Subject: Towed broccoli harvester

Hello,

We're a young company that will harvest broccoli for growers who can't find enough cutters. We need a tractor-towed machine that harvests three rows at once by itself, while a crew on board only sorts. The first must be at work in a grower's field next season. After that we expect to need one a year. We'll have to adjust and repair it at the field's edge, with parts that are easy to get.

Pickers take the early heads by hand. The machine then takes everything that is left in one pass, at up to 6 km/h, or 3 km/h in a full stand. Beds are 1.6 m from furrow to furrow, with rows 533 mm apart and a plant every 300 mm. Heads measure up to 180 mm and weigh up to 1 kg; stems are up to 50 mm thick and often lean. We cut 250 to 450 mm above the furrow, and need 600 mm under the cutting end on headlands. The tractor straddles the next bed, already cut. All wheels keep to the furrows.

Heads should arrive with few loose leaves, fall no more than 400 mm at a time on the machine, and never get oil on them. Five people (500 kg) and 300 kg of boxes ride along under shelter, and each head should pass them for at least 4 s. What they don't box goes to bins towed on the left, with rims 1.3 m up.

Tractors offer a drawbar for a 50 mm ring (ISO 5692-1), 505 to 670 mm high, and one double-acting valve at 175 bar. Limits are 7.5 m long, 5 m wide, 3.5 m high with everything raised, and 5.5 t empty. It travels on farm tracks only, in rain and mud. Electrics: 400 V, IP54, EN 60204-1. Safety: ISO 4254-1, and anything that cuts stands still within 3 s of a stop.

You have a farm-machinery workshop that welds, machines, folds and paints, and the usual outside suppliers of castings, forgings, plastics, rubber, textiles, printed parts, drives and hydraulics.

Regards

**Design reasoning**

**What the beds dictate**

Three rows at 3 km/h, with a plant every 300 mm, give 3 × 0.833 / 0.3 = 8.3 heads a second. At 6 km/h with half the heads already picked, it's the same. So everything behind the cutters must take about 8 kg/s. The load cases are a full crew with boxes, the cutting end raised, and a sideways jolt of 0.3 g on rough ground.

The tractor runs one bed to the left of the rows being cut. A symmetrical trailer would need a long crooked drawbar. I put one straight spine behind the tractor, 1,600 mm left of the middle row, and hang everything on it: the cutting header ahead of a tower on the right, the crew on the left. The wheels stand 3,190 mm apart, two beds' width, so both run in furrows. The spine is hollow section, 304.8 × 152.4 × 9.5 mm, and the deep cross beams share its height so that their flanges meet.

**Standing a stem up, cutting it, holding the head**

I could grip stems between two belts, but stems vary and lean, and the grip would depend on each one. I could also let cut heads drop on a low belt, but leaves and soil would come too. Instead, each row gets an endless chain with two rows of curved fingers. Open fingers come down over the head round a large front wheel, close under it and carry it back. Closed, they form a tube 250 mm wide outside and about 216 mm between the inner ribs.

Everything left in the bed is cut, so no head needs choosing. Fixed cams open and shut the fingers, and there are no cameras or actuators to fail.

The lower run climbs at about 19° on the outer rows. At 1.77 m/s its horizontal speed is 1.77 × cos 19° = 1.67 m/s, which is 6 km/h, so the fingers don't drag the plant. An encoder on the right wheel lets rows and alignment wheels follow slower driving.

Two sponge-faced wheels per row stand the stem up. They are 400 mm across, far too wide to stand abreast at 533 mm. I set the middle row's spindles 407 mm back, which leaves 21 mm between neighbouring wheels, and about 13 mm when both swing out. Each wheel floats 20 mm against a spring, so the gap grows from 25 to 65 mm. A scalloped disc of 500 mm, in 450 HB steel, reaches 50 mm past the row's middle and runs 9 mm above the wheels.

Motors beside the discs would sit in mud and leaves. I put them on top, about 2 m up, and accept long spindles. The cutter's 34 N m gives 135 N at its edge. That bends the 60.3 × 7.9 mm spindle tube by 135 N × 1.49 m / 15,200 mm³ = 13 MPa. Strength isn't the problem; vibration is, as I note below.

**Drives without oil hoses over the food**

Hydraulic motors would put hoses over every row. Electric gearmotors avoid that, and a generator set on board leaves the tractor's engine speed free. Sixteen motors give 16.6 kW at their shafts and draw 21.3 kW; the 35 kVA set offers 28 kW. It sits behind the axle, where it balances part of the header.

- Each row has 124 N m at the rear wheel, or about 700 N of chain pull. Lifting 7 kg of heads takes only some 22 N; friction and cams take the rest, and I can't calculate those well.
- Alignment wheels have 57 N m, or 287 N at the tread.
- The cross belt raises 8.3 kg/s by 0.83 m, which is 68 W of its 1.1 kW. Its climb is about 43°, so it has cleats.
- The table belt carries about 47 kg. At a friction of 0.4 that asks 184 N; its drum motor gives 447 N.

The discharge belt uses the rows' gearmotor, so one spare fits four places.

**Lifting the cutting end**

Raising the whole trailer would lift the crew too. A parallel linkage would keep the rows level, but doubles the pivots. I choose one hinge line at the tower and two 63/35 mm rams that pull. At 175 bar they give 2 × 37.7 kN × 0.382 m = 28.8 kN m at their shortest lever. The header, estimated at 1,865 kg with its weight 1.4 m ahead, asks about 25.6 kN m. Each 38.1 mm pivot pin runs in two bronze bushes at 38 kN / (38.1 × 76.2 mm²) = 13 MPa.

The price of a single hinge is that the rows cut at different heights: with the nose 4.4° up, the middle one is 31 mm lower.

**From fingers to crew**

The fingers open over a cross belt sunk between the beams. Twelve air jets blow leaves out behind, and rubber strips catch heads that fly too far. The cross belt feeds a table 500 mm wide, and the crew stands beside it on a sunk floor. A last belt carries the remainder left to a chute.

**Making one a year**

Frames are S355 hollow section, sawn and welded, with laser-cut plate. That needs no tooling, and any farm workshop can repair it. Pivot and spindle seats are bored in line after welding, because welding pulls them out of true. The exception is the fingers: 740 identical combs with 4 mm walls justify a mould, in PA6, with draft on the tines and slides for the gear sectors that couple facing combs. Their 370 carriers are milled from acetal. Motors, chains, bearings, axles, belts and switchgear are catalogue parts.

Three motor feeds cross the left pivot in a slack loop, held on both sides, so only the loop moves. A conduit does the same at the right. Hoses run over a mast on the drawbar.

The chassis is welded, bored and painted first, then gets its wheels, belts and electrics. Rows are built on the bench, hung from below and levelled with turnbuckles. Bridges with spindles drop on from above; discs and wheels go on from below. Then the header joins the tower. Each drive chain's guard comes off in place, and a row slides forward up to 50 mm to tension its finger chain.

**Held against the brief**

- Rows, furrows and heads: met, with 200 mm between the open tips and 216 mm inside the fingers for 180 mm heads.
- Stems and leaves: to be tested. The wheels part to 65 mm, but shut fingertips leave only 24 mm, so a 50 mm stem must bend each by 13 mm. Whether the combs bear that has to be worked out.
- 6 km/h: speeds match within 3%, but stalks then strike at 1.67 / 0.3 = 5.6 Hz, and I estimate that the spindles nod at 5.8 Hz. To be tested first; this is the main weak spot. So close together they'd resonate, so the bridges, floats and spindle tubes must be stiffened until the nod lies well above both the stalks' 5.6 Hz and the cutters' own 407 rpm / 60 = 6.8 Hz. How much has to be worked out, since added weight eats into the lift's margin.
- Cutting height: met. The lowest setting is 184 mm outside and 206 mm in the middle, and the rams lift all rows past 450 mm. Raised, about 720 mm stays free under the skirts, less some 50 mm of sag.
- Lift at 175 bar: thin margin, 28.8 against 25.6 kN m, to be tested. The rams must be sized again with the stiffer spindles' weight.
- Falls: to be tested. Heads drop up to about 360 mm to the cross belt, and at 6 km/h the climbing fingers can throw them some 35 mm higher first, which only just stays under 400 mm. The cross belt must rise to give a margin, as far as heads still pass under the open fingers. After it they fall about 160 mm at most.
- Oil: missed in part. Sealed gearboxes stand over the rows, and the left ram and its hoses lie above the cross belt. The brace beneath catches a drip from the ram, but not from the hoses beside it. The finger chains pass over the heads too, so they're degreased before they go on and run dry, and they'll wear faster. Drip trays must go under the hoses and the finger chains' gearboxes, and a rim round each float that carries the spindles' gearboxes, all drained clear of rows and belt. Their shapes and drains have to be worked out, since hoses, rams and floats move.
- Crew and boxes: the roof covers both; strength is to be tested. I estimate 220 MPa in the right pivot arm at 0.3 g, and 2,030 kg on a tyre rated at 2,360 kg. The arm's welds still need a fatigue sum. Room is missed: 2.07 m of floor gives five people 0.41 m each, less than shoulder width. It must be longer; how, between wheel and discharge belt, has to be worked out.
- Time before the crew: met, at least 4.8 s at full belt speed, against 4 s.
- Bins: height met, with the chute's lip at 1,466 mm. Reach is open: the lip ends 3.27 m left of the middle row, but the bins' nearest free furrow is at 4 m. I have to ask how far their rims overhang it, and fit the chute to that.
- Drawbar: met, in four steps from 505 to 670 mm.
- Size: met, 6.45 × 4.33 × 2.94 m, and 3.13 m high when raised, within 7.5 × 5 × 3.5 m.
- Mass: 4 to 4.6 t by estimate; to be weighed.
- 400 V and IP54: met for cabinet, switches and all motors but the blower's, which must be ordered to IP54, like the beacon, lamp and encoder. Missed by the open generator, which is only IP23. It must give way to a set with an IP54 alternator and panel, whose output and weight have to be checked.
- Stopping: to be tested. At rated torque a 4.7 kg disc needs about 0.2 s, and an injection brake acts on the motors. It can't when the supply fails or a cutter's isolator opens, so the cutters need spring-applied brakes too.
- ISO 4254-1 and EN 60204-1: rails, toe boards, stops and earthing follow them; the full assessment is still to be done.

I can't accept the unbraked wheels, even on farm tracks, with a crew aboard. They need braked stub axles, an overrun towing eye and a parking brake, all still to be sized, and the right wheel's encoder must move out of its brake's way. Nor can I accept 1.85 m of headroom at the eave, where tall people will stoop or strike the frame: canopy posts 150 mm longer give 2.0 m, and a height of 2.94 + 0.15 = 3.09 m. How the roof's cloth, the walls and the cabinet's way in follow them has to be worked out.

The model below doesn't have these changes yet: the stiffer spindles with rams to suit, the drip trays, the generator set, blower motor, beacon, lamp and encoder to IP54, the brakes on wheels and cutters, the higher cross belt and canopy, the longer floor and the fitted chute. All of them hold up its release for building.

design.py (build123d, millimetres) builds the pieces and their assembly, and ends with product, the parts list, where each made piece names the folder of its shop programs. Its other words: bodies: what moves as one, the first standing still; joins: how the copies of a body hold; joints: a tree, each at 0 in the pose drawn; stops: copies that meet at the end of a range; loops: pins that close a linkage; couples: gears, screws, belts and cables; rolls: how it runs on the floor; springs: their two ends; cables: drawn only; order: each copy with the way it comes from, and how far; show: about six seconds of the product at work; stands: false if it is held, hung or bolted down; mounted: what a wall, door or bench holds; along: threaded on before the wire is fixed; part_of: the larger machine; carries: the load of its use; yearly: how many are made in a year; spec: the ratings, loads, sizes and flows of such a product; drives: what moves each axis; tools: tool points with their payload. Part 1 of 7:

FILE: design.py
"""Trailed three-row broccoli harvester. +x is forward, +y the machine's left, y = 0 the middle row."""

import math
from bisect import bisect_left
from collections import defaultdict, namedtuple
from contextlib import contextmanager

from build123d import *


X, Y, Z = Vector(1, 0, 0), Vector(0, 1, 0), Vector(0, 0, 1)
ON_FLOOR = (Align.CENTER, Align.CENTER, Align.MIN)
HANGING = (Align.CENTER, Align.CENTER, Align.MAX)


def sin(degrees):
    return math.sin(math.radians(degrees))


def cos(degrees):
    return math.cos(math.radians(degrees))


def tan(degrees):
    return math.tan(math.radians(degrees))


def polar(r, degrees):
    return Vector(r * cos(degrees), r * sin(degrees))


def heading(v):
    return math.degrees(math.atan2(v.Y, v.X))


# ---------------------------------------------------------------- stock
T2, T3, T5, T6, T8, T10, T13, T16, T19 = 1.9, 3.04, 4.76, 6.35, 7.94, 9.53, 12.7, 15.88, 19.05  # sheet and plate
FABRIC, RUBBER = 1, 5
Section = namedtuple("Section", "w h wall")  # h = 0: round; wall = 0: solid
SQ38, SQ51, SQ64 = Section(38.1, 38.1, 2.4), Section(50.8, 50.8, 3.2), Section(63.5, 63.5, T5)
SQ76, SQ89, SQ127 = Section(76.2, 76.2, T5), Section(88.9, 88.9, T5), Section(127, 127, T6)
RH127, RH152 = Section(127, 88.9, T6), Section(152.4, 88.9, T6)
RH305, DEEP89 = Section(304.8, 152.4, T10), Section(304.8, 88.9, T8)  # spine and cross beams are equally deep, so that their flanges meet
HEAVY89, HEAVY127, HEAVY76 = SQ89._replace(wall=T8), RH127._replace(wall=T10), SQ76._replace(wall=T6)  # where the header's weight bends the frame most
H38, H51, H64, H76, H89, H127 = (s.w / 2 for s in (SQ38, SQ51, SQ64, SQ76, SQ89, SQ127))  # half widths
CLEAR = {5: 5.5, 6: 6.6, 8: 9, 10: 11, 12: 13.5, 16: 17.5, 18: 20}  # bolt holes; a hole of the bolt's own size is tapped
COARSE = {5: 0.8, 6: 1, 8: 1.25, 10: 1.5, 12: 1.75, 16: 2}
HEXAGON = {6: (10, 4, 5.2), 8: (13, 5.3, 6.8), 10: (16, 6.4, 8.4), 12: (18, 7.5, 10.8), 16: (24, 10, 14.8), 18: (27, 11.5, 15.8)}  # across flats, head, nut
FLANGED = {6: (10, 6, 14.2), 8: (13, 8, 17.9), 10: (15, 10, 21.8), 12: (18, 12, 26)}  # DIN 6921 and 6923: across flats, height, flange
WASHER = {5: 1.2, 6: 1.6}  # thickness of a screw's captive washer
CLOTH_SCREW, RIVET_HOLE, EYELET = 5, 7, 8.5  # M5: tapped in thick walls, in rivet nuts in thin ones
EDGE = 0.8  # lead-in chamfer of turned pieces
SHAFT, CROSS_PIN = 31.75, 8  # conveyor and belt shafts, and the spring pins that carry their torque
UCFL_BOLTS, UCFL_FLANGE, UCFL_WIDE = 117, 14, 80  # flanged bearing UCFL206-20
TAKE_UP, TAKE_UP_LUG = 12, 74  # a take-up's travel each way; its lug behind the shaft

# ---------------------------------------------------------------- chassis
DECK, SIDE = 1034, 900  # top of the chassis; outer face of tower and header
BELT_SEAT = DECK - DEEP89.w + SQ127.w  # top of the beams that pass under the cross belt and the generator
POST_Y = SIDE - H89
TOWER_REAR, TOWER_FRONT, TOWER_TOP, TOWER_LOW = -315, 790, 2375, 1990
TOWER_TAIL, TOWER_KINK, TOWER_SLOPE, TOP_BEAM_Z = -427, 60, 30, 2266
SPINE_Y, SPINE_ENDS, SPINE_HALF = 1600, (-380, 3800), RH305.h / 2  # the spine runs over the second bed
HITCH_X, HITCH_Z, HITCH_BOLTS = 5150, 505, 110  # flange of a bolt-on towing eye, four M16 at 110 square, at the height of an ISO 6489-3 drawbar
HITCH_ROWS, HITCH_PLATE_Z = 6, (395, 900)  # rows of holes half a square apart raise the eye to 670
DRAWBAR = [(3490, DECK - 4), (SPINE_ENDS[1], DECK - 4), (HITCH_X, HITCH_PLATE_Z[1] - 15), (HITCH_X, HITCH_PLATE_Z[0] + 10), (4850, 690), (SPINE_ENDS[1], 690), (3490, 750)]
MAST_X, MAST_TOP, JACK_AT = 4520, 1420, (4320, 800)  # the socket takes a loose parking jack
CHAIN_ANCHOR = Vector(5020, SPINE_Y + SPINE_HALF + T8, 700)  # of the safety chain
AXLE_X, TYRE_R, TYRE_W, RIM_R = -70, 455, 275, 232  # tyre 10.5/80-18
LEG_Y, WHEEL_STUDS, WHEEL_PILOT, STUD_PITCH = (-560, 2160), 205, 160, 1.5  # standard implement hub, six M18 x 1.5 on 205 round a 160 pilot
STUB_IN, TYRE_AT, HUB_AT, HUB_FACE = 130, 365, 252, 383  # along the stub axle, which starts STUB_IN behind the leg's middle
STUB, HUB, AXLE_SOCKET, AXLE_BOLT = 69.6, 120, Section(88.9, 0, T10), 26  # a bought stub axle, cross-bolted in its socket
TIGHT = 0.04  # what a bearing's or a bush's seat is bored under its size
RIM_T, NUT_SEAT, STUD_LONG = 8, (10, 14, 4), 38  # the rim's disc; the nuts' cone: radii and depth
PIVOT, PIVOT_PIN, KEEPER_BOLTS = Vector(905, 0, 1770), 38.1, [(0, -55), (0, 55)]
PIVOT_BOSS, PIVOT_BORE, BUSH_FLANGE = [(69.85, 80)], [(44.45 - TIGHT, 80)], (60, 3.2)  # two bronze bushes a side: flanged ones locate the right boss, the left floats 4 each way
PIVOT_STEPS, GREASE_WAY = [(PIVOT_PIN - 0.1, 117), (44.45, 12)], (10, 12, 75)  # the pin; its nipple's thread, that thread's depth and the drilling's
BORING, BORING_SCREWS = 0.8, [(-24, -28), (24, 28)]  # left in a hole's diameter for the boring head; holes in the pivot plates that hold the boring jig
RAM_ALONG, RAM_HIGH, RAM_PIN, RAM_EYE, RAM_CLOSED, RAM_STROKE = 70, 54, 30, 35, 616, 200
RAM_STEM, RAM_CAP, RAM_PISTON, RAM_GLAND = 160, 35, 45, 70  # from the rear pin: the eye's stem, then what the barrel holds beside its stroke
RAM_FLOOR = RAM_STEM + RAM_CAP
RAM_PORTS = RAM_FLOOR - 8, RAM_FLOOR + RAM_PISTON + RAM_STROKE + 8
SLOPE_WAY, SLOPE_UP = Vector(cos(TOWER_SLOPE), 0, -sin(TOWER_SLOPE)), Vector(sin(TOWER_SLOPE), 0, cos(TOWER_SLOPE))
RAM_FOOT = Vector(TOWER_KINK, 0, TOWER_TOP) + SLOPE_WAY * RAM_ALONG + SLOPE_UP * RAM_HIGH
STOP_Z, STOP_HOLES, BEACON_X, LAMP_AT = 1300, [(-24, -24), (24, 24)], -380, Vector(TOWER_REAR - H89, -POST_Y - 10, 2215)
TOWER_TARP = [(-345, 1070), (778, 1070), (778, 1955), (215, 2284), (-345, 2284)]
TOWER_SCREWS = [(TOWER_REAR, z) for z in (1130, 1680, 2230)] + [(765, z) for z in (1130, 1800)] + [(x, 2335 - (x - TOWER_KINK) * tan(TOWER_SLOPE)) for x in (280, 580)]

# ---------------------------------------------------------------- deck and canopy
NEAR_Y, FAR_Y, POST_X = 1066, 3034, (917, 1550, 2493, 3436)
RIDGE_Y, EAVE, ROOF_SLOPE, VALANCE, ROOF_REAR = (NEAR_Y + FAR_Y) / 2, 2728, 11.5, 2485, 401
ROOF_FRONT = POST_X[3] + H38
ROOF_PANEL = (ROOF_FRONT - ROOF_REAR) / 3  # the roof is three widths of cloth, to fit the cutting table
ROOF_HALF = RIDGE_Y - NEAR_Y + H38
RIDGE = EAVE + 1.5 + ROOF_HALF * tan(ROOF_SLOPE)
ROOF_SCREWS = [(k * ROOF_PANEL / 3, EAVE - H38) for k in (-1, 1)]
FRONT_WALL_LOW, REAR_WALL_LOW, WALL_SCREWS, WALL_POST_Y, WALL_HANGER_Y = 2010, 2150, (2200, 2620), 1550, 2480
REAR_WINDOW, REAR_WINDOW_AT = (780, 330), (2015, 2415)
HEM_SCREWS = [(RIDGE_Y + 455 * k, FRONT_WALL_LOW + 25) for k in range(-2, 3)]
STRAP_W, STRAP_Z = 55, (2430, 2270)  # straps tie the rear and the front wall to their posts
WINDOW, WINDOW_Y, WINDOW_Z = (792, 530), 460, 2393
GUARD_Z, CURTAIN_Z, SHELF_Y, CORNER_LOW = 2040, 1915, 1576, 1670
WAIST_Z, WAIST_POST_X = 1700, (3275, 3470)  # the rail frame that the near front post stands on
WAIST_FRONT = WAIST_POST_X[1] + H38 + 6
SCREEN_X, SCREEN_Y, SCREEN_Z, SCREEN_RIB_Z, SCREEN_STILE_Y = 2850, (1110, 1880), (1690, 2150), 1925, 1790
FLOOR_X, FLOOR_Y, FLOOR_Z = (ROOF_REAR + H38, POST_X[2]), 2530, 834  # the whole crew stands on one sunk floor, 1850 and more under the roof's frame
TOE_BOARD, RAILS_Z = 100, (1380, CURTAIN_Z)  # knee rail and top rail to ISO 4254-1; two chains close the entry
JOIST_X, FAR_POST_X, CHAIN_EYE = (TOWER_FRONT, *POST_X[1:3]), (FLOOR_X[0], *POST_X[:3]), 22
BOX_DECK = (TOWER_FRONT + 30, SPINE_Y + 40), (POST_X[2] - 30, FLOOR_Y - 2)  # under the table, for the boxes that the crew fills
CURTAIN_SCREWS = [120 + k * 166 for k in range(5)]
STEP_X, STEP_Z = (1000, 1450), 525
CABINET, CABINET_AT, CABINET_BOLTS = (600, 600, 210), Vector(2900, SHELF_Y - H38, 1390), 250  # behind the waist rail
INVERTER, INVERTER_AT, DIN_RAIL_AT = (176, 190, 165), [(x, 120) for x in (-182, 0, 182)], -130  # inside the cabinet
EARTH_BAR, EARTH_BAR_AT, EARTH_WAYS, EARTH_PITCH, EARTH_BOLTS = (250, 15, 12), Vector(20, -272), 16, 13, [(-116, 0), (116, 0)]  # one way for each protective conductor, to EN 60204-1
DIN_START, DIN_GAP, VENT, VENT_Y = -238, 1, 125, 222  # VENT: cut-outs of the filter fan and its outlet
STAND_Y, STAND_TOP, STAND_RAILS_Z, STAND_REAR = 1365, 1775, (1300, 1675), 3215  # a post and two rails frame a white panel, which shields the two units
UNIT_PLATE_X, UNIT_Y, UNIT_LUG = 3345, 1515, 18  # they face forward, one over the other
TABLE_INVERTER, TABLE_INVERTER_Z, MAIN_SWITCH, MAIN_SWITCH_Z = (215, 290, 130), 1618, (240, 275, 150), 1300
GLANDS, GLAND_OUT = [-205 + 34 * k for k in (9, *range(9), 12, 13, 10, 11, 14)], 150
GENERATOR, GENERATOR_AT, GENERATOR_FEET = (720, 1650, 950), Vector(-740, 1390, BELT_SEAT), (660, 1450)  # an open set on two arms behind the axle

# ---------------------------------------------------------------- cross belt, picking table, discharge belt and blower
BELT_W, BELT_T, BELT_HALF, ROLLER = 500, 3, 268, Section(88.9, 0, 3.2)  # a belt's edges run 10 clear of the bearings' bolts
LAGGING, LAGGING_W, V_GUIDE, GUIDE_GROOVE, BED_GROOVE = 6, 220, (8, 5), 11, (64, 8)  # a K8 guide under each belt runs between a roller's two rubber bands, and in a fold of the bed
LAGGING_BAND = ROLLER.w / 2 + 0.05, LAGGING
PULLEY_R = sum(LAGGING_BAND)
CLEAT_W, CLEAT_H, CLEAT_PITCH, HOLD_DOWN = 370, 38, 160, (200, 50, 84)  # wheels (diameter, tread, hub) press 50 of each bare edge of the cross-rigid belt into its knee
CROSS_X, CROSS_TAIL, CROSS_KNEE, CROSS_HEAD, KNEE_R = 415, Vector(-600, 960), Vector(955, 960), Vector(1835, 1790), HOLD_DOWN[0] / 2 + BELT_T  # sunk between the cross beams, 280 and more under the finger tips
CROSS_RISE = heading(CROSS_HEAD - CROSS_KNEE)
KNEE_CENTRE = CROSS_KNEE + Vector(-tan(CROSS_RISE / 2), 1) * (KNEE_R + PULLEY_R)
CROSS_TOP, CROSS_LIP, CABLE_WINDOW = CROSS_TAIL.Y + PULLEY_R + BELT_T, 90, Vector(1470, 1190)
CUSHION_Y, CUSHION_Z, CUSHION_PITCH, CUSHION_GAP = (-612, 780), (CROSS_TOP + CLEAT_H + 10, 1520), 116, 25  # rubber strips catch the heads and drop them on the belt; leaves blow out between them
CUSHION_SCREWS = [(y, CUSHION_Z[1]) for y in range(CUSHION_Y[0] + CUSHION_PITCH // 2, CUSHION_Y[1], CUSHION_PITCH)]
DISCHARGE_X, DISCHARGE_TAIL, DISCHARGE_HEAD, DISCHARGE_Z = CABINET_AT.X, Vector(1950, 1665), Vector(2830, 1665), (1612, 1770)  # across the table's end; Z: its sides' edges
DISCHARGE_REAR, DISCHARGE_FRONT = DISCHARGE_X - BELT_HALF - T6, DISCHARGE_X + BELT_HALF + T6
SHELF_X = [DISCHARGE_X + k * (BELT_HALF - H38) for k in (-1, 1)]
TABLE_Y, TABLE_TAIL, TABLE_HEAD, TABLE_LOW, TABLE_LIP, TABLE_TOP = 2200, Vector(100, 1640), Vector(round(DISCHARGE_REAR) - 58, 1775), 1555, 1706, 1860
TABLE_NEAR, TABLE_BOARD = TABLE_Y - BELT_HALF - T6, [(1830, 1960), (840, 1906)]  # the near side rises as a back board
SPREADER_X, SPREADER_Z, SPREADER_SCREWS = 1800, (1805, 1990, 2100), [(160 * k, 2010) for k in (-1, 0, 1)]  # its flap strokes the heads into one layer; Z: feet, lintel, top
OVERHANG_Y, OVERHANG_Z, OVERHANG = 2700, 1691, Section(152.4, 50.8, 3.2)  # carries the roof's far corner from the discharge belt
OVERHANG_END = [(2645, 1638), (2680, 1610), (2893, 1615), (3060, 1665), (3060, 1735), (2740, 1772), (2645, 1772)]
DRUM_AXLE, AXLE_FLATS, AXLE_END, AXLE_KEEPER_BOLTS = 25, 20, 25, [(-30, 0), (-60, 0)]  # the idlers and the table's drum motor lie with their axles' flats in slots
CHUTE_AT, CHUTE_SLOPE, CHUTE_LONG, CHUTE_HIGH = DISCHARGE_HEAD + (56, -28), 24, 420, 55  # leads out under the curtain, to bins that travel alongside
OUTLET_SLITS = [DISCHARGE_X - POST_X[2] + 90 * k for k in range(-3, 4)]  # the curtain hangs in strips over the outlet
BAFFLE, BAFFLE_SCREWS = ((275, 905), (1610, 1890)), [(305 + 95 * k, 1868) for k in range(7)]
TABLE_STOPS, CONTROLS_AT, CONTROL_HOLES = (Vector(2050, 1680), Vector(650, 1680)), Vector(1350, 1680), [(-57, -24), (57, 24)]  # on the crew's side of the table
TAIL_BOARD, BED_LONG = (Vector(0, 66), Vector(-50, 145)), 660  # it keeps heads from rolling off a belt's tail; a bed's sections, between which trash falls out
WORM_HALF, WORM_OFFSET, WORM_BOLTS, WORM_TOP, QUILL_PIN = 52, 63, 124, 100, 63  # hollow-shaft worm gearbox of 63 centres
SHAFT_COVER = (148, 66, 34)  # the gearbox's own cover for a shaft end in the crew's reach: flange, cup and height
BLOWER_AT, BLOWER_OUT, BLOWER_FOOT, BLOWER_HALF = Vector(-630, -340, 2365), 205, 90, 68
VOLUTE, VOLUTE_TOP, VOLUTE_ROUND, IMPELLER_R = (265, 230, 190, 165), 290, 48, 140  # quarter circles from the outlet backward
OUTLET_ROOT, OUTLET_D, OUTLET_LONG, MOTOR_PLATE = 185, 140, 345, (270, 70, 8)  # the outlet tapers from the volute to the cuff; the plate: across, corner, thick
BLOWER_FLANGE = BLOWER_HALF + MOTOR_PLATE[2]
BLOWER_BOLTS = [(x, -BLOWER_FLANGE - y) for x in (-70, 70) for y in (56, 156)]  # feet of an IEC 90S motor
MANIFOLD, MANIFOLD_AT, MANIFOLD_Y, JET_ANGLE = Section(114.3, 0, 2), Vector(816, 1102), (-660, 700), 140  # the jets cross the heads' free flight, behind the open fingers
DUCT_X, DUCT_Y, CUFF_GRIP = 60, -748, 60
DUCT = [BLOWER_AT + (OUTLET_LONG + 1 + CUFF_GRIP, 0, BLOWER_OUT), (DUCT_X, BLOWER_AT.Y, BLOWER_AT.Z + BLOWER_OUT), (DUCT_X, DUCT_Y, 2010), (DUCT_X, DUCT_Y, MANIFOLD_AT.Y), (MANIFOLD_AT.X, DUCT_Y, MANIFOLD_AT.Y), (MANIFOLD_AT.X, -625, MANIFOLD_AT.Y)]

# ---------------------------------------------------------------- header, sized as it stands when level
TILT = 4.4  # nose up
HEADER = Pos(PIVOT) * Rot(0, -TILT, 0) * Pos(-PIVOT)
HEAD_POST_X, HEAD_POST_Z, SILL_Z, NOSE_X, HANGER_BEAM_Z = 1114, (785, 2287), 914, 3790, 2274
RAIL_Z, RAIL_KINK, RAIL_SLOPE, NOSE_SLOPE, NOSE_RAIL_Z = 1710, 2346, 18, 48, 1677
DIAGONAL_Z, DIAGONAL_SLOPE, RAM_HEAD = 2020, 38, Vector(925, 0, 2245)
BRIDGE_TOP, BRIDGE_LEG, BRIDGE_BOLT, UPRIGHT_Y = 1917, 1750, 1785, SIDE - H64
REAR_TARP = [(1078, 950), (2578, 950), (2578, 1733), (2350, 1740), (1200, 2110), (1078, 2110)]
FRONT_TARP = [(2586, 950), (3752, 950), (3046, 1733), (2586, 1733)]
SKIRT = [(1260, 866), (1313, 578), (1700, 300), (2400, 300), (2570, 420), (2600, 515), (3204, 520), (3350, 866)]
SKIRT_SCREWS = [(1300 + 182 * k, 838) for k in range(12)]
LACING_ROD, LACING_X, LACING_Z, LACING_OFF = Section(9.525, 0, 0), [1180 + 508 * k for k in range(6)], 895, 30
TIES_X, TIE_Z = [1250 + 240 * k for k in range(11)], 975
SEAM_X, SEAM_EYELETS = (REAR_TARP[1][0] - 14, FRONT_TARP[0][0] + 9), (1170, 1345, 1600)  # where ties join the two tarps
PLUMB_Z = 1875  # two opposed screws in each sleeve set a bridge's spindles plumb
JUNCTION, JUNCTION_HOLES = (300, 70, 60), [(-138, 0), (138, 0)]

# ---------------------------------------------------------------- the cables' slack loops at the header's pivots
FEED, CONDUIT, CABLE_GRIP = 12, 16, 0.4  # three motor feeds at the left, a flexible conduit at the right; what clamps and clips close under their size
FEED_Y, FEED_PITCH, FEED_CLAMP_Z, FEED_SAG = 955, 20, 1955, 140  # the feeds hang side by side from a clamp on each post, to so far under the pivot
CLAMP_SHELL, CLAMP_COVER, CLAMP_SCREWS = (56, 30, 13.5), 3, [(k * FEED_PITCH / 2, 0) for k in (-1, 1)]  # three-line clamp after DIN 3015
CABLE_BRACKET, FEED_TURN = (-120, 30), (100, 75)  # from a clamp's middle: its bracket's ends; how far behind it the feeds rise, and how high they turn down into it
CLIP_BAND, CLIP_T, CLIP_LINER, CLIP_BOLT, WELD_BOSS = 20, 1, 1.5, 26, (16, 8, 15)  # P-clip after DIN 3016, on a boss: diameter, thread and height
CLIP_R = CONDUIT / 2 + CLIP_LINER + CLIP_T
CLIP_Y, CLIP_ALONG, CLIP_Z, CONDUIT_Y = -865, 760, 1990, -785  # one clip so far down the tower's brace, one behind the header's post; the conduit's lane inside the frames
CONDUIT_BOW = 145  # outward from its clips

# ---------------------------------------------------------------- finger conveyors: u is across a row, v outward from the chain
ROW_PITCH = 533  # the clamps slide from 530 to 570
REAR_SHAFT, FRONT_DROP = Vector(720, 0, 1770), 752  # the rear wheels stand over the cross belt, so that heads fall on it at any speed
PITCH, REAR_TEETH, FRONT_TEETH, CHAIN_ROLLER, CHAIN_W = 50.8, 22, 46, 15.88, 32.4  # hollow-pin chain C2080HP; its width over the pins
CHAIN_PIN, CHAIN_PIN_LONG = 8, 12  # a spring pin is squeezed through a link block's eye into each end of each hollow pin; the next block's notch lies on it
SPROCKET_T = T13  # the thickest plate that passes between the chain's 15.9
OUTER_LINKS, CENTRE_LINKS, OUTER_DRIVE_LINKS, CENTRE_DRIVE_LINKS = 128, 114, 98, 88
FINGER_U, FINGER_V, TINE_R, TINE_T, TINE_W, TINE_CENTRE, TINE_SPLAY = 20, 38, 120, 4, 12, 15, 0.8  # finger pivot on its block; the tines
RIB_R, RIB_OFF, RIB_T, RIB_DRAFT = 113, (-10, 6), 1.4, 0.6  # a crescent inside each tine keeps it shut under a head
TAIL, TAIL_ANGLE, TAIL_W, TAIL_ROOT, OPEN = 62, 67, 16, 27, 45  # the cam follower, a tapered leaf
COMB_HALF, SECTOR_MODULE, SECTOR_TEETH = 19.5, 2.5, 16  # gear sectors couple facing combs
COMB_PIN, COMB_BORE, COMB_PLAY, SWELLING = 5, 5.3, 0.7, 1.3  # a comb turns on a steel pin and is located by one sector, with this play a side; its other end has room to grow 3 % when soaked
CAM_U, CAM_T, WEDGE_U, PLATE_V, BAND_V, SCREW_V, TIE_V, GUIDE_T = 48.7, 12, 84, -35, -95, -65, -125, 12
CAM_PLAY, GUIDE_PLAY, CAM_SLACK = 1, (0.2, 1.5), 9  # under the followers; the guide's, on the upper and the lower run; the holes in which a closing cam is set
CAM_LEAD, CAM_REACH, TAIL_BAND_V = (40, 6), 185, -107  # every closing edge begins with this slope; how far a wheel's cam reaches along the runs; inside of the rear cams
STRIP_ENDS, STRIP_T, STRIP_V, STRIP_SCREW_V, STRIP_SCREWS = (85, 118), 8, -66, -52, 7  # strips hold the fingers shut on the runs, from behind one wheel to before the next
GROWTH = 8  # travel of the slots that let long acetal pieces grow on the steel: 35 K either way
ROW_TAKE_UP = (-5, 50)  # a row slides forward off its rear shaft, far enough to take out a pair of links
WEB_FROM, WEB_OVER, WEB_FLANGE, WEB_SLOT = 285, 20, 36, 50  # a channel between a row's sides keeps it straight: its first bolt ahead of the rear wheel, its ends beyond the bolts, its flanges, its slot in the chain guide
RAIL_U, RAIL_V, RAIL_LIP, RAIL_WEB = 31, -3.9, 21.8, -140  # the lower run hangs on two angle rails: inner faces, and edges
RAIL_ENDS, RAIL_OVERHANG, RAIL_LEAD = (90, 60), 470, (40, 4)  # ahead of the rear and the front wheel; beyond the ties; the lip's lead-in
FRONT_WEDGE = [(54, 1), (120, 5), (250, 18.2), (305, 18.2), (355, 38.1), (450, 38.1)]  # opening cams: (x from the wheel's axis, height); the level stretch keeps the tips 200 apart until they are below a head's rim
REAR_WEDGE = [(-200, 38.1), (-55, 38.1), (10, 14), (62, 5), (104, 1)]  # both begin 4 under a shut follower
FRONT_WEDGE_AXIS, FRONT_WEDGE_HALF, REAR_WEDGE_AHEAD = -25, 82, 120  # the front one's x and its arc to each side; the rear one's start before its wheel
WEDGE_END, SHUT_FROM, SHUT_TO = 175, 160, 85  # round the rear wheel: the opening cam ends, the closing ramp begins and ends
CHAIN_RIDE, WEDGE_RIM = 8, 11  # how far a worn chain climbs a wheel's teeth; an opening cam's reach beyond the followers' tips
CONVEYOR_HUB, CONVEYOR_HUB_BORE, CONVEYOR_PIN_U = [(50.8, 17), (63.5, 32)], [(SHAFT + 0.05, 49)], 26
HANGER_U, CHAIN_U, CLAMP_U = 218, 250, 190
CLAMP_X, CLAMP_Z = HEAD_POST_X - REAR_SHAFT.X, HANGER_BEAM_Z - RH152.w / 2 - REAR_SHAFT.Z
DRIVE_PITCH, DRIVE_TEETH, DRIVE_PIN_U, DRIVE_SLOT = 19.05, 19, 237, (10, 10)  # chain 12B-1; width and travel of the slots that tension it
GUARD_U, GUARD_HALF, GUARD_OVER, GUARD_POST = (236.5, 264.5), 76, 84, Section(12.7, 0, 0)  # a tray and a cap over the whole chain, on tapped posts 9 off its hanger
GUARD_CAP, GUARD_CAP_SCREWS, GUARD_TAPPING = 310, (170, 280), (14.5, 17)  # the cap reaches so far along the chain, and slides off backward between two rows; the tray lifts off ahead of it
YOKE, YOKE_R, YOKE_U, YOKE_BOLTS = Section(50.8, 38.1, 3.2), 296, 240, [(243, -46), (243, 46)]  # reaches round the open fingers from both side plates
LINK_FOOT, LINK, LINK_RANGE, LINK_PIN, LINK_FORK, NOSE_CLAMP_U = Vector(3825, 0, 1000), 507, (-80, 70), 19, 42, 140

# ---------------------------------------------------------------- alignment wheels and cutters
WHEEL_Z, WHEEL_R, WHEEL_H, WHEEL_GAP, TREAD, DISC_BOLTS, SPIGOT, HUB_PIN_Z = 271, 200, 60, 25, 40, 66, 35, 378  # alignment wheels
TREAD_PLY = 20  # the tread is stacked from rings of soft closed-cell EPDM sponge, ASTM D1056 2A1, into which a stem sinks
SPINDLE_U, CUTTER_U, CUTTER_BACK, BRIDGE_BACK = WHEEL_R + WHEEL_GAP / 2, 200, 305, 137  # the half-open fingers pass between the alignment spindles; cutter and bridge stand behind them
FLOAT_Z, FLOAT_HINGE, FLOAT_U, FLOAT_X, FLOAT = 1950, (70, 18), (47, 300), (-185, 114.5), 20  # float: 20 mm a wheel
FLOAT_TOP = FLOAT_Z + T16
FLOAT_BOX, FLOAT_BOX_U, FLOAT_RIB, SIDE_RIB_U = Section(50.8, 76.2, T5), 86, 52, 292  # a box round the hinge pin takes the spindles' twist, and ribs so high take it to the stop
SADDLE_X, SADDLE_U, SADDLE_BOLT_U = (-214, -72, 132), (96, 285), (114, 228)  # a strip on the bridge with four U-bolts, and a tongue under the box that carries the hinges
STUD_AT, SPINDLE_BOLTS = (-192, 262), 110  # stop and spring stand hard by the bridge
TAIL_RIB_U = FLOAT_BOX_U + FLOAT_BOX.h / 2 - T13 / 2
ISOLATOR_OFF, ISOLATOR_HIGH = {"Wheel": 80, "Cutter": CUTTER_U - TAIL_RIB_U + T13 / 2}, 106
Gearmotor = namedtuple("Gearmotor", "head d length flange box hood")
GEARMOTOR = {"Wheel": Gearmotor(86, 138, 213, 105, 74, 56), "Cutter": Gearmotor(74, 156, 237, 120, 92, 52)}  # IEC 71 on two planetary stages; IEC 80 on one
ISOLATOR_HOLES = [(-36, -41), (36, 41)]
SPRING_WIRE, SPRING_OD, SPRING_COILS, SPRING_FITTED, SPRING_FREE, SPRING_CAP_BORE = 6, 34, 5.5, 60, 68, 12.5
FLOAT_ANGLE = math.degrees(FLOAT / (FLOAT_TOP + FLOAT_HINGE[1] - 300))
SPRING_CAP = [(38.1, 6), (19.05, SPRING_FITTED - round((STUD_AT[1] - FLOAT_HINGE[0]) * tan(FLOAT_ANGLE), 1))]
SPINDLE_SHAFT, SPINDLE_TUBE, SPINDLE_LOW = 25.4, Section(60.325, 0, T8), 395
SPINDLE_BORE, BEARING_D, BEARING_W, SEAL_W = 25, 52, 15, 7  # bearing 6205 and its lip seal; hubs and couplings have its bore
JOURNAL, SHAFT_END, LOW_BEARING_Z = SPINDLE_BORE + 0.01, SPINDLE_BORE - 0.04, SPINDLE_LOW + SEAL_W + 1  # ground k5 under the inner rings, and f8 beyond them
SPINDLE_PILOT = 60  # one bored hole in the float centres the gear head from above and the spindle from below
TOP_HOUSING, TOP_BORE = [(76, 108.3), (82.55, 56.7), (SPINDLE_PILOT - 0.04, 5)], [(60.5, 50), (44.45, 22), (BEARING_D - TIGHT / 2, 17), (BEARING_D + 2, 81)]  # the tube's socket, a shoulder, the N7 seat and its relief
LOW_HOUSING, LOW_BORE = [(66.675, 78)], [(BEARING_D + TIGHT / 2, 23.5), (44.45, 19.5), (60.5, 35)]  # the lower bearing floats in an H7 seat, 0.5 off its shoulder
TOP_SEAT, LOW_SEAT = 2, 0  # the steps that are bored in line after welding
COUPLING, COUPLING_BORE, COUPLING_PIN, MOTOR_SHAFT = [(33, 3), (41.275, 81)], [(SPINDLE_BORE, 42), (22.05, 42)], 22, 22  # gear head's shaft 22 with a 6 key
COLLAR, COLLAR_BORE = [(139.7, 80)], [(77, 80)]  # it turns freely under a shoulder of the housing, close to the float, so that leaves don't wind on
NECK, NECK_BORE = [(95.25, 28)], [(TOP_HOUSING[0][0] + 0.4, 28)]  # a set collar on the housing's end carries it
CUTTER_Z, CUTTER_R, CUTTER_TEETH, SCALLOP_R, BEVEL = 291, 250, 48, 30, 15  # Z: top face
SHROUD_R, SHROUD_ARC, SHROUD_Z, SHROUD_FLARE = CUTTER_R + 12, (10, 180), (380, 500), 16  # a cone round the outer cutters, where they stand out under the skirts, turns leaves down
SHROUD_SEGMENTS = 3  # bumped on the brake, welded together and ground smooth
APRON_ARC, APRON_LOW = (48, 180), CUTTER_Z - 26  # the band under it covers the blade's edge as far as the alignment wheel
SHROUD_BOSS, SHROUD_BORE, SHROUD_SCREWS = [(88.9, 75)], [(LOW_HOUSING[0][0] + 0.3, 75)], (15, (-25, -115))  # its set screws: height and directions


def spindle_hub(disc_z, disc_t):
    """Outside of a hub whose flange lies on a disc's top face: spigot, flange, boss, and the nose that runs in the seal and backs the inner ring."""
    return [(SPIGOT, disc_t), (88.9, 12), (44, SPINDLE_LOW - 3 - disc_z - 12), (SPIGOT, LOW_BEARING_Z - SPINDLE_LOW + 3)]


CUTTER_HUB, WHEEL_HUB = spindle_hub(CUTTER_Z, T3), spindle_hub(WHEEL_Z, T5)


# ================================================================ geometry of the chains and cams
def pitch_radius(teeth, pitch):
    return pitch / 2 / sin(180 / teeth)


class Loop:
    """A chain from a sprocket at the origin round one at far. Stations count pitches, clockwise from the back of the first."""

    def __init__(self, far, near_teeth, far_teeth, pitch):
        self.far, self.teeth = far, (near_teeth, far_teeth)
        self.r = [pitch_radius(n, pitch) for n in self.teeth]
        lean = math.degrees(math.asin((self.r[1] - self.r[0]) / far.length))
        self.top, self.low = heading(far) + 90 + lean, heading(far) - 90 - lean
        self.run, self.wrap = far.length * cos(lean) / pitch, (near_teeth * (90 - lean) / 180, far_teeth * (90 + lean) / 180)
        self.links = 2 * self.run + sum(self.wrap)

    def station(self, s):
        """The way from the first sprocket to the second, 0 to 1, and the direction of the outward normal."""
        s = (s - self.wrap[0] / 2) % self.links
        if s < self.run:
            return s / self.run, self.top
        if (s := s - self.run) < self.wrap[1]:
            return 1, self.top - s * 360 / self.teeth[1]
        if (s := s - self.wrap[1]) < self.run:
            return 1 - s / self.run, self.low
        return 0, self.low - (s - self.run) * 360 / self.teeth[0]

    def on_wheel(self, end, normal):
        """The station on sprocket 0 or 1 that has this outward normal."""
        return end * self.links / 2 + ((heading(self.far) + 180 * end - normal) % 360 - 180) * self.teeth[end] / 360

    def beside(self, way, normal, v=0):
        return self.far * way + polar(self.r[0] + (self.r[1] - self.r[0]) * way + v, normal)

    def point(self, s, v=0):
        return self.beside(*self.station(s), v)

    def pins(self):
        return [self.point(k - 0.5) for k in range(round(self.links))]

    def phase(self, end):
        """The direction of a roller that is seated on sprocket 0 or 1."""
        return heading(self.pins()[end * round(self.links / 2)] - self.far * end)


def conveyor_loop(links):
    """The finger chain of so many links; its length sets how far ahead the front wheel stands."""
    ahead = 2000
    for _ in range(12):
        loop = Loop(Vector(ahead, -FRONT_DROP), REAR_TEETH, FRONT_TEETH, PITCH)
        ahead += (links - loop.links) * PITCH / 2
    return loop


def drive_loop(links, ahead):
    centres = (links - DRIVE_TEETH) * DRIVE_PITCH / 2
    return Loop(Vector(ahead, math.sqrt(centres**2 - ahead**2)), DRIVE_TEETH, DRIVE_TEETH, DRIVE_PITCH)


Build = namedtuple("Build", "name loop drive yoke_angle yoke_reach link_lean spindles_ahead")
OUTER = Build("Outer", conveyor_loop(OUTER_LINKS), drive_loop(OUTER_DRIVE_LINKS, 640), 20.5, 670, 105, 197)
CENTRE = Build("Centre", conveyor_loop(CENTRE_LINKS), drive_loop(CENTRE_DRIVE_LINKS, 205), 23, 932, 123, 170)  # set back, so that the wheels of three rows fit
Row = namedtuple("Row", "name y build drive_side cutter_side")
ROWS = [Row("right", -ROW_PITCH, OUTER, 1, -1), Row("centre", 0, CENTRE, -1, -1), Row("left", ROW_PITCH, OUTER, -1, 1)]


def spindle_x(build):
    return REAR_SHAFT.X + build.loop.far.X + build.spindles_ahead


def link_head(build):
    return LINK_FOOT + Vector(cos(build.link_lean), 0, sin(build.link_lean)) * LINK


BRIDGE_X = [spindle_x(build) - BRIDGE_BACK for build in (CENTRE, OUTER)]


def ramp(table, x):
    """Straight-line reading of a table of (x, value)."""
    x = min(max(x, table[0][0]), table[-1][0])
    return next(a + (b - a) * (x - p) / (q - p) for (p, a), (q, b) in zip(table, table[1:]) if x <= q)


def tail_tip(angle):
    """(u, v) of the follower's tip when its finger is open by angle."""
    return Vector(FINGER_U, FINGER_V) + polar(TAIL, TAIL_ANGLE - 90 - angle)


def take_up_turn(loop):
    """The direction in which a row slides; the rear cams of all rows lie alike to their upper runs."""
    return heading(OUTER.loop.far) + loop.top - OUTER.loop.top


def opening(loop, s):
    """How far the cams open the fingers at a station, degrees."""
    way, normal = loop.station(s)
    if way == 0 and normal % 360 < WEDGE_END:
        return ramp([(SHUT_TO, 0), (SHUT_FROM, OPEN)], normal % 360 + OUTER.loop.top - loop.top)
    if normal == loop.top:
        return 0
    wedge, centre, turn = (FRONT_WEDGE, loop.far, FRONT_WEDGE_AXIS) if way > 0.5 else (REAR_WEDGE, Vector(0, 0), take_up_turn(loop))
    corner = (TAIL_W / 2 + 2) * abs(sin(normal - turn)) + (TINE_T / 2 + CHAIN_RIDE) * abs(cos(normal - turn))

    def clear(tenths):
        tip = tail_tip(tenths / 10)
        x = (loop.beside(way, normal, tip.Y) - centre).dot(polar(1, turn))
        return tip.X + TINE_T / 2 + 0.2 < WEDGE_U - max(ramp(wedge, x + k * corner) for k in (-1, 1))

    return bisect_left(range(10 * OPEN), True, key=clear) / 10


def under_tail(angle, u):
    """v of the follower's lowest point inside u."""
    lean = TAIL_ANGLE - angle
    return max(FINGER_V - (u - FINGER_U) / tan(lean) - TINE_T / 2 / sin(lean), tail_tip(angle).Y - TINE_T / 2)


def closing_edge(loop, s):
    """v of a closing cam's edge: just under the followers' whole width. On a wheel a block lies on the chord between its pins."""
    chord = lambda at: ((loop.point(at - 0.5) + loop.point(at + 0.5)) / 2 - loop.point(at)).length
    return min(under_tail(opening(loop, at), CAM_U) - chord(at) for at in (s - 0.5, s, s + 0.5)) - CAM_PLAY


def arc_stations(marks, step):
    """Ends and middles of arcs about a step long, from mark to mark."""
    spans = [(a, b, 2 * max(round((b - a) / step), 1)) for a, b in zip(marks, marks[1:])]
    return [a + (b - a) * k / count for a, b, count in spans for k in range(count)] + [marks[-1]]


def upper_ties(loop):
    return [loop.beside(way, loop.top, TIE_V) for way in (0.3, 0.68)]


def lower_ties(loop):
    run = loop.run * PITCH
    return [loop.beside(along / run, loop.low, TIE_V) for along in (RAIL_ENDS[0] + RAIL_OVERHANG, run + RAIL_ENDS[1] - RAIL_OVERHANG)]


def rail_length(loop):
    return loop.run * PITCH + RAIL_ENDS[1] - RAIL_ENDS[0]


def cam_screws(loop):
    return [loop.beside(1, a, SCREW_V) for a in (-112, -65, -12, 45, 73)]


def strip_length(loop):
    return round(loop.run * PITCH - sum(STRIP_ENDS))


def strip_places(loop):
    """On the upper and the lower run; x goes with the chain and y is v."""
    return [Location(loop.beside(way, normal), normal - 90) * Pos(STRIP_ENDS[0], 0) for way, normal in ((0, loop.top), (1, loop.low))]


def strip_screws(loop):
    """Clear of the wheels' cams, which lie behind the strip's ends."""
    return [Vector(130 + (strip_length(loop) - 260) * k / (STRIP_SCREWS - 1), STRIP_SCREW_V) for k in range(STRIP_SCREWS)]


FRONT_R = OUTER.loop.r[1]
FRONT_WEDGE_SCREWS = [polar(FRONT_R + SCREW_V, a) for a in (-32, -4, 24)]
TAKE_UP_SCREWS = [Vector(45, 105), Vector(-72, -38), Vector(5, -105)]
TAIL_CAM_SCREWS, REAR_WEDGE_SCREWS = TAKE_UP_SCREWS[:2], TAKE_UP_SCREWS[1:]


# ================================================================ frame members: section, the ends of the centre line, the way of the section's w, mitres
Run = namedtuple("Run", "section a b across cut_a cut_b", defaults=(None, None))


def along_x(section, x0, x1, y, z, **cuts):
    return Run(section, Vector(x0, y, z), Vector(x1, y, z), Z, **cuts)


def along_y(section, x, y0, y1, z):
    return Run(section, Vector(x, y0, z), Vector(x, y1, z), Z)


def standing(section, x, y, z0, z1, **cuts):
    return Run(section, Vector(x, y, z0), Vector(x, y, z1), Y, **cuts)


def falling(section, x0, x1, y, z0, slope, **cuts):
    return Run(section, Vector(x0, y, z0), Vector(x1, y, z0 - (x1 - x0) * tan(slope)), Z, **cuts)


def dip(degrees):
    return Vector(cos(degrees), 0, -sin(degrees))


def roof_z(y):
    return RIDGE - abs(y - RIDGE_Y) * tan(ROOF_SLOPE)


SPINE = along_x(RH305, *SPINE_ENDS, SPINE_Y, DECK - RH305.w / 2)
BEAM_ENDS, BEAM_Z = (LEG_Y[0] - H127, LEG_Y[1] + H127), DECK - DEEP89.w / 2  # the deep beams end inside the tyres
CROSS_BEAM = along_y(DEEP89, TOWER_REAR, BEAM_ENDS[0] + T10, SPINE_Y - SPINE_HALF, BEAM_Z)
CROSS_STUB = along_y(HEAVY127, TOWER_REAR, H89 - POST_Y, BEAM_ENDS[0], DECK - H127)
OUTRIGGER = along_y(DEEP89, TOWER_REAR, SPINE_Y + SPINE_HALF, BEAM_ENDS[1] - T10, BEAM_Z)
WHEEL_BEAM = along_x(SQ127, TOWER_REAR + H89, TOWER_FRONT - H89, 0, -H127)
RIGHT_WHEEL_LEG, LEFT_WHEEL_LEG = (standing(SQ127, AXLE_X, 0, TYRE_R + 60, top - SQ127.w) for top in (BELT_SEAT, DECK))
TOWER_SILL = along_x(SQ89, TOWER_REAR + H89, TOWER_FRONT - H89, 0, -H89)
GENERATOR_ARM = along_x(RH127, GENERATOR_AT.X - GENERATOR[0] / 2, TOWER_REAR - H89, 0, BELT_SEAT - H127)
RIGHT_REAR_POST = standing(HEAVY89, TOWER_REAR, -POST_Y, DECK - RH127.w, TOWER_TOP - SQ89.w)
RIGHT_FRONT_POST = standing(SQ89, TOWER_FRONT, -POST_Y, 870, TOWER_LOW)
LEFT_REAR_POST = standing(HEAVY89, TOWER_REAR, POST_Y, DECK, TOWER_TOP - SQ89.w)
LEFT_FRONT_POST = standing(HEAVY89, TOWER_FRONT, POST_Y, DECK, TOWER_LOW)
TOWER_TOP_RAIL = along_x(HEAVY89, TOWER_TAIL, TOWER_KINK - H89 * tan(TOWER_SLOPE / 2), 0, TOWER_TOP - H89, cut_b=dip(TOWER_SLOPE / 2))
TOWER_BRACE = falling(HEAVY89, TOWER_TOP_RAIL.b.X, TOWER_FRONT - H89, 0, TOWER_TOP - H89, TOWER_SLOPE, cut_a=dip(TOWER_SLOPE / 2), cut_b=X)
TOWER_DIAGONAL = Run(SQ64, Vector(TOWER_REAR + H89, 0, DECK + 75), Vector(TOWER_FRONT - H89, 0, TOWER_LOW - 160), Z, X, X)
TOP_BEAM = along_y(RH152, TOWER_REAR, H89 - POST_Y, POST_Y - H89, TOP_BEAM_Z)
NEAR_SILL = along_x(HEAVY76, TOWER_FRONT + H89, WAIST_FRONT, NEAR_Y - H38 + H76, DECK - H76)
FAR_SILL = along_x(SQ76, FLOOR_X[0] - H76, FLOOR_X[1] + H76, FAR_Y + H38 - H76, FLOOR_Z - H76)
NEAR_JOIST = along_y(SQ76, 0, NEAR_SILL.a.Y + H76, SPINE_Y - SPINE_HALF, DECK - H76)
FAR_JOIST = along_y(RH127, 0, SPINE_Y + SPINE_HALF, FLOOR_Y, DECK - H127)
FLOOR_HANGER = standing(SQ76, 0, FLOOR_Y - H76, FLOOR_Z - SQ76.w, DECK - RH127.w)
FLOOR_BEARER = along_y(SQ76, 0, FLOOR_Y, FAR_SILL.a.Y - H76, FLOOR_Z - H76)
FAR_POST = standing(SQ38, 0, FAR_Y, FLOOR_Z, EAVE - SQ38.w)
END_POST = standing(SQ38, FLOOR_X[1], FLOOR_Y + 35, FLOOR_Z + T5, DISCHARGE_Z[1])

BRACE_RISE, BRACE_TOP, BRACE_FROM = 13.5, Vector(FLOOR_X[0], FAR_Y - H38, 1965), TABLE_Y + BELT_HALF + 12
END_BRACE = Run(SQ38, BRACE_TOP + (Y + Z * tan(BRACE_RISE)) * (BRACE_FROM - BRACE_TOP.Y), BRACE_TOP, Z, None, Y)  # the top rail of the floor's rear end
BRACE_POST = standing(SQ38, FLOOR_X[0], END_POST.a.Y, END_POST.a.Z, BRACE_TOP.Z - (BRACE_TOP.Y - END_POST.a.Y) * tan(BRACE_RISE) - H38 / cos(BRACE_RISE), cut_b=Vector(0, -sin(BRACE_RISE), cos(BRACE_RISE)))
CANOPY_POST = standing(SQ38, 0, 0, DECK, EAVE - SQ38.w)
FRONT_POST = standing(SQ38, POST_X[3], NEAR_Y, WAIST_Z + H38, EAVE - SQ38.w)
WAIST_RAIL = along_x(SQ38, POST_X[2] + H38, WAIST_FRONT, NEAR_Y, WAIST_Z)
WAIST_POST = standing(SQ38, 0, NEAR_Y, DECK, WAIST_Z - H38)
STAND_POST = standing(SQ51, POST_X[3], STAND_Y, DECK, STAND_TOP)
STAND_RAIL = along_x(SQ51, STAND_REAR, POST_X[3] - H51, STAND_Y, 0)
CORNER_POST = standing(SQ38, POST_X[3], FAR_Y, CORNER_LOW, EAVE - SQ38.w)
OVERHANG_BEAM = along_x(OVERHANG, DISCHARGE_FRONT, ROOF_FRONT, OVERHANG_Y, OVERHANG_Z)
WALL_HANGER = standing(SQ38, POST_X[0], WALL_HANGER_Y, REAR_WALL_LOW, roof_z(WALL_HANGER_Y) - SQ38.w / cos(ROOF_SLOPE), cut_b=Vector(0, sin(ROOF_SLOPE), cos(ROOF_SLOPE)))
WALL_POST = standing(SQ38, POST_X[0], WALL_POST_Y, DECK, roof_z(WALL_POST_Y) - SQ38.w / cos(ROOF_SLOPE), cut_b=Vector(0, -sin(ROOF_SLOPE), cos(ROOF_SLOPE)))
ROOF_RAIL = along_x(SQ38, ROOF_REAR, ROOF_FRONT, 0, EAVE - H38)
RAFTER = Run(SQ38, *(Vector(0, y, roof_z(RIDGE_Y + y) - H38 / cos(ROOF_SLOPE)) for y in (NEAR_Y + H38 - RIDGE_Y, -H38)), Z, Y, Y)
SHORT_RAIL = along_x(SQ38, POST_X[0] + H38, POST_X[1] - H38, NEAR_Y, GUARD_Z)
LONG_RAIL = along_x(SQ38, H38, POST_X[2] - POST_X[1] - H38, 0, 0)
SHELF_POST = standing(SQ38, 0, SHELF_Y, DECK, CABINET_AT.Z + CABINET[1] / 2)
SCREEN_POST = standing(SQ38, SCREEN_X, 0, DECK, SCREEN_Z[1])
SCREEN_RAIL = along_y(SQ38, SCREEN_X, *SCREEN_Y, SCREEN_Z[1] + H38)
FLAT38, RIB_X = Section(38.1, T6, 0), SCREEN_X + H38 + T2 + T6 / 2
SCREEN_RIB = along_y(FLAT38, RIB_X, *SCREEN_Y, SCREEN_RIB_Z)
SCREEN_STILE = standing(FLAT38, RIB_X, SCREEN_STILE_Y, SCREEN_RIB_Z + H38, SCREEN_Z[1])
SCREEN_KNEE = Run(FLAT38, SCREEN_STILE.b - (0, H38, 140), SCREEN_STILE.b - (0, H38 + 140, 0), Z, Y, Z)
TABLE_LEG = standing(SQ51, 0, 0, DECK, TABLE_LOW + 60)
TABLE_STAY = Run(SQ38, Vector(POST_X[1], NEAR_Y + H38 + T2, 1570), Vector(POST_X[1], TABLE_NEAR, 1778), Z, Y, Y)
TABLE_RAIL = along_x(SQ38, TABLE_BOARD[1][0], POST_X[1] - H38, TABLE_NEAR - H38, 1790)
BOARD_STIFFENER = Run(SQ38, Vector(1600, TABLE_NEAR - H38, 1820), Vector(1525, TABLE_NEAR - H38, 1940), Z)
CUSHION_POST = standing(SQ38, CROSS_X - BELT_HALF - T6 - H38, 0, CROSS_TAIL.Y, CUSHION_Z[1] + H38)
CUSHION_RAIL = along_y(SQ38, CUSHION_POST.a.X + SQ38.w, *CUSHION_Y, CUSHION_Z[1])
END_RAIL = along_y(SQ38, 0, END_POST.a.Y + H38, FAR_Y - H38, 0)
REAR_BAY_RAIL = along_x(SQ38, FLOOR_X[0] + H38, POST_X[0] - H38, FAR_Y, RAILS_Z[0])
BAFFLE_RAIL = along_x(SQ38, BAFFLE[0][0], POST_X[0] + H38, FAR_Y - SQ38.w, BAFFLE_SCREWS[0][1])
HEM_RAIL = along_y(SQ38, POST_X[3], NEAR_Y + H38, FAR_Y - H38, HEM_SCREWS[0][1])
STEP_STILE = standing(SQ38, 0, FAR_SILL.a.Y, STEP_Z - 30, FLOOR_Z - SQ76.w)
STEP_RUNG = along_x(SQ38, STEP_X[0] + H38, STEP_X[1] - H38, FAR_SILL.a.Y, STEP_Z)
JACK_SOCKET = along_y(SQ64, JACK_AT[0], SPINE_Y - SPINE_HALF - T8 - 50, SPINE_Y - SPINE_HALF - T8, JACK_AT[1])
AIR_MANIFOLD = along_y(MANIFOLD, MANIFOLD_AT.X, *MANIFOLD_Y, MANIFOLD_AT.Y)._replace(across=dip(-JET_ANGLE))
HEADER_POST = standing(HEAVY89, HEAD_POST_X, 0, *HEAD_POST_Z)
HEADER_SILL = along_x(SQ89, HEAD_POST_X + H89, NOSE_X - H89, 0, SILL_Z)
NOSE_BEAM = along_y(SQ89, NOSE_X, T3 - SIDE, SIDE - T3, SILL_Z)
HANGER_BEAM = along_y(RH152, HEAD_POST_X, H89 + T6 - POST_Y, POST_Y - H89 - T6, HANGER_BEAM_Z)
UPRIGHT = standing(SQ64, 0, 0, SILL_Z + H89, BRIDGE_TOP - 20)
REAR_RAIL = falling(SQ51, HEAD_POST_X + H89, RAIL_KINK, 0, RAIL_Z + (RAIL_KINK - HEAD_POST_X - H89) * tan(RAIL_SLOPE), RAIL_SLOPE, cut_a=X, cut_b=dip(RAIL_SLOPE / 2))
KINK_RAIL = along_x(SQ51, RAIL_KINK, BRIDGE_X[0] - H64, 0, RAIL_Z, cut_a=dip(RAIL_SLOPE / 2))
MIDDLE_RAIL = along_x(SQ51, BRIDGE_X[0] + H64, BRIDGE_X[1] - H64, 0, RAIL_Z)
NOSE_RAIL = falling(SQ51, BRIDGE_X[1] + H64, BRIDGE_X[1] + H64 + (NOSE_RAIL_Z - SILL_Z - H89) / tan(NOSE_SLOPE), 0, NOSE_RAIL_Z, NOSE_SLOPE, cut_a=X, cut_b=-Z)
HEADER_DIAGONAL = falling(SQ51, HEAD_POST_X + H89, HEAD_POST_X + H89 + (DIAGONAL_Z - SILL_Z - H89) / tan(DIAGONAL_SLOPE), 0, DIAGONAL_Z, DIAGONAL_SLOPE, cut_a=X, cut_b=-Z)
SKIRT_BAR = along_x(Section(50.8, T6, 0), SKIRT[0][0], SKIRT[-1][0], 0, SILL_Z - H89 - 25.4)
BRIDGE_BEAM = along_y(SQ76, 0, H76 - UPRIGHT_Y, UPRIGHT_Y - H76, BRIDGE_TOP - H76)
BRIDGE_SLEEVE = standing(SQ76, 0, 0, BRIDGE_LEG, BRIDGE_TOP - T3)
SADDLE_BEAM = along_x(SQ64, FLOAT_X[0] - 0.5, FLOAT_X[1] + 0.5, 0, BRIDGE_TOP + T13 + H64)
FLOAT_BEAM = along_x(FLOAT_BOX, FLOAT_X[0] + T13, FLOAT_X[1] - T13, 0, FLOAT_TOP + FLOAT_BOX.w / 2)
SHORT_YOKE_STUB, LONG_YOKE_STUB = (standing(YOKE, YOKE_R, 0, u + T6 + T10, YOKE_U, cut_b=dip(-45)) for u in (WEDGE_U, CAM_U))
OUTER_YOKE_LEG, CENTRE_YOKE_LEG = (Run(YOKE, Vector(YOKE_R, 0, YOKE_U), Vector(build.yoke_reach, 0, YOKE_U), Y, dip(-45), dip(45)) for build in (OUTER, CENTRE))
YOKE_BAR = standing(YOKE, 0, 0, -YOKE_U, YOKE_U, cut_a=dip(-45), cut_b=dip(45))


def on_run(run, share):
    p = run.a + (run.b - run.a) * share
    return p.X, p.Z


REAR_TARP_SCREWS = [(HEAD_POST_X, z) for z in (1100, 1570, 2040)] + [on_run(REAR_RAIL, k) for k in (0.3, 0.7)] + [on_run(KINK_RAIL, 0.6)]
FRONT_TARP_SCREWS = [(BRIDGE_X[0], z) for z in (1100, 1600)] + [on_run(MIDDLE_RAIL, 0.6)] + [on_run(NOSE_RAIL, k) for k in (0.2, 0.85)]


# ================================================================ ways of building
def frame(origin, z=Z, x=None):
    return Location(Plane(origin, x_dir=x, z_dir=z))


def xz(x, y, z):
    """A flat piece upright along the machine."""
    return frame((x, y, z), -Y, X)


def yz(x, y, z):
    """A flat piece upright across the machine."""
    return frame((x, y, z), X, Y)


def seat(run):
    way = (run.b - run.a).normalized()
    return frame(run.a, way, run.across - way * run.across.dot(way))


def shifted(points, origin):
    return [Vector(*p) - Vector(*origin) for p in points]


def holes(points, d):
    return [(*tuple(p)[:2], d) for p in points]


def square(across, centre=(0, 0)):
    return [Vector(*centre) + Vector(i * across / 2, j * across / 2) for i in (-1, 1) for j in (-1, 1)]


def rectangle(w, h, centre=(0, 0)):
    return [Vector(*centre) + Vector(i * w / 2, j * h / 2) for i, j in ((-1, -1), (1, -1), (1, 1), (-1, 1))]


def octagon(across, corner):
    return [Vector(*p).rotate(Axis.Z, a) for a in (0, 90, 180, 270) for p in ((across / 2, across / 2 - corner), (across / 2 - corner, across / 2))]


def circle_of(count, across, first=45):
    return [polar(across / 2, first + k * 360 / count) for k in range(count)]


def bar(section, length, bores=(), cuts=(None, None)):
    """A sawn length of stock along z. bores: (middle, way, diameter, length). cuts: the normals of mitred ends."""
    over = [section.w if cut else 0 for cut in cuts]
    with BuildPart() as piece:
        with BuildSketch(Plane.XY.offset(-over[0])):
            if not section.h:
                Circle(section.w / 2)
                if section.wall:
                    Circle(section.w / 2 - section.wall, mode=Mode.SUBTRACT)
            elif section.wall:
                RectangleRounded(section.w, section.h, 2 * section.wall)
                RectangleRounded(section.w - 2 * section.wall, section.h - 2 * section.wall, section.wall, mode=Mode.SUBTRACT)
            else:
                Rectangle(section.w, section.h)
        extrude(amount=length + sum(over))
        for z, cut, keep in zip((0, length), cuts, (Keep.TOP, Keep.BOTTOM)):
            if cut:
                split(bisect_by=Plane((0, 0, z), z_dir=cut if cut.Z > 0 else -cut), keep=keep)
        for middle, way, d, long in bores:
            with Locations(frame(middle, way)):
                Cylinder(d / 2, long, mode=Mode.SUBTRACT)
    return piece.part


def member(run, bores=()):
    """A frame member; its bores are given where the run lies."""
    own = Plane(seat(run))
    turned_in = lambda way: own.to_local_coords(run.a + way)
    return bar(run.section, (run.b - run.a).length, [(own.to_local_coords(Vector(p)), turned_in(way), d, long) for p, way, d, long in bores], [cut and turned_in(cut) for cut in (run.cut_a, run.cut_b)])


def across(run, points, d):
    """Holes through both side walls, at (x, z)."""
    return [((x, run.a.Y, z), Y, d, 200) for x, z in points]


def pinned_shaft(steps, *pins):
    """Along z, cross-drilled at pins."""
    with BuildPart() as shaft:
        add(turned(steps))
        for z in pins:
            with Locations(frame((0, 0, z), X)):
                Cylinder(CROSS_PIN / 2, 200, mode=Mode.SUBTRACT)
    return shaft.part


def chamfered_shaft(d, length, *pins):
    """Plain bright bar."""
    return pinned_shaft([(d, length)], *pins)


def plate(t, outline, bores=(), r=0, slots=(), windows=()):
    """A laser-cut plate about z = 0. outline: its corners, rounded by r, or a diameter. bores: (x, y, d). slots: (x, y, d, travel, direction)."""
    with BuildPart() as piece:
        with BuildSketch() as blank:
            if isinstance(outline, (int, float)):
                Circle(outline / 2)
            elif isinstance(outline, Sketch):
                add(outline)
            else:
                Polygon(*outline, align=None)
                if r:
                    fillet(blank.vertices(), r)
            for x, y, d in bores:
                with Locations((x, y)):
                    Circle(d / 2, mode=Mode.SUBTRACT)
            for x, y, d, travel, turn in slots:
                with Locations((x, y)):
                    SlotCenterToCenter(travel, d, rotation=turn, mode=Mode.SUBTRACT)
            for window in windows:
                Polygon(*window, align=None, mode=Mode.SUBTRACT)
        extrude(amount=t / 2, both=True)
    return piece.part


def lug(t, pin_d, r, rear, front, below):
    """An eye at the origin on a straight foot."""
    with BuildSketch() as outline:
        with BuildLine():
            Polyline((-r, 0), (-rear, -below), (front, -below), (r, 0))
            ThreePointArc((r, 0), (0, r), (-r, 0))
        make_face()
    return plate(t, outline.sketch, [(0, 0, pin_d)])


def folded(t, radius, line, width, bores=()):
    """Bent sheet: line is the middle of its section in x and z, width lies about y = 0. bores: (middle, way, diameter)."""
    with BuildPart() as piece:
        with BuildSketch(Plane.XZ):
            with BuildLine():
                FilletPolyline(*line, radius=radius + t / 2)
            trace(line_width=t)
        extrude(amount=width / 2, both=True)
        for middle, way, d in bores:
            with Locations(frame(middle, way)):
                Cylinder(d / 2, 3 * t, mode=Mode.SUBTRACT)
    return piece.part


def contour(steps, inside=False):
    """(r, z) along turned steps, with a chamfer on every outer corner."""
    points, z, out = [], 0, -1 if inside else 1
    sizes = [None, *(d for d, _ in steps), None]
    for before, (d, length), after in zip(sizes, steps, sizes[2:]):
        r, edge = d / 2, [EDGE * bool(d) * (other is None or out * (d - other) > 2 * EDGE) for other in (before, after)]
        points += [(r - out * edge[0], z), (r, z + edge[0])] if edge[0] else [(r, z)]
        z += length
        points += [(r, z - edge[1]), (r - out * edge[1], z)] if edge[1] else [(r, z)]
    return points


def revolved(points):
    with BuildPart() as piece:
        with BuildSketch(Plane.XZ):
            Polygon(*points, align=None)
        revolve(axis=Axis.Z)
    return piece.part


def long(steps):
    return sum(length for _, length in steps)
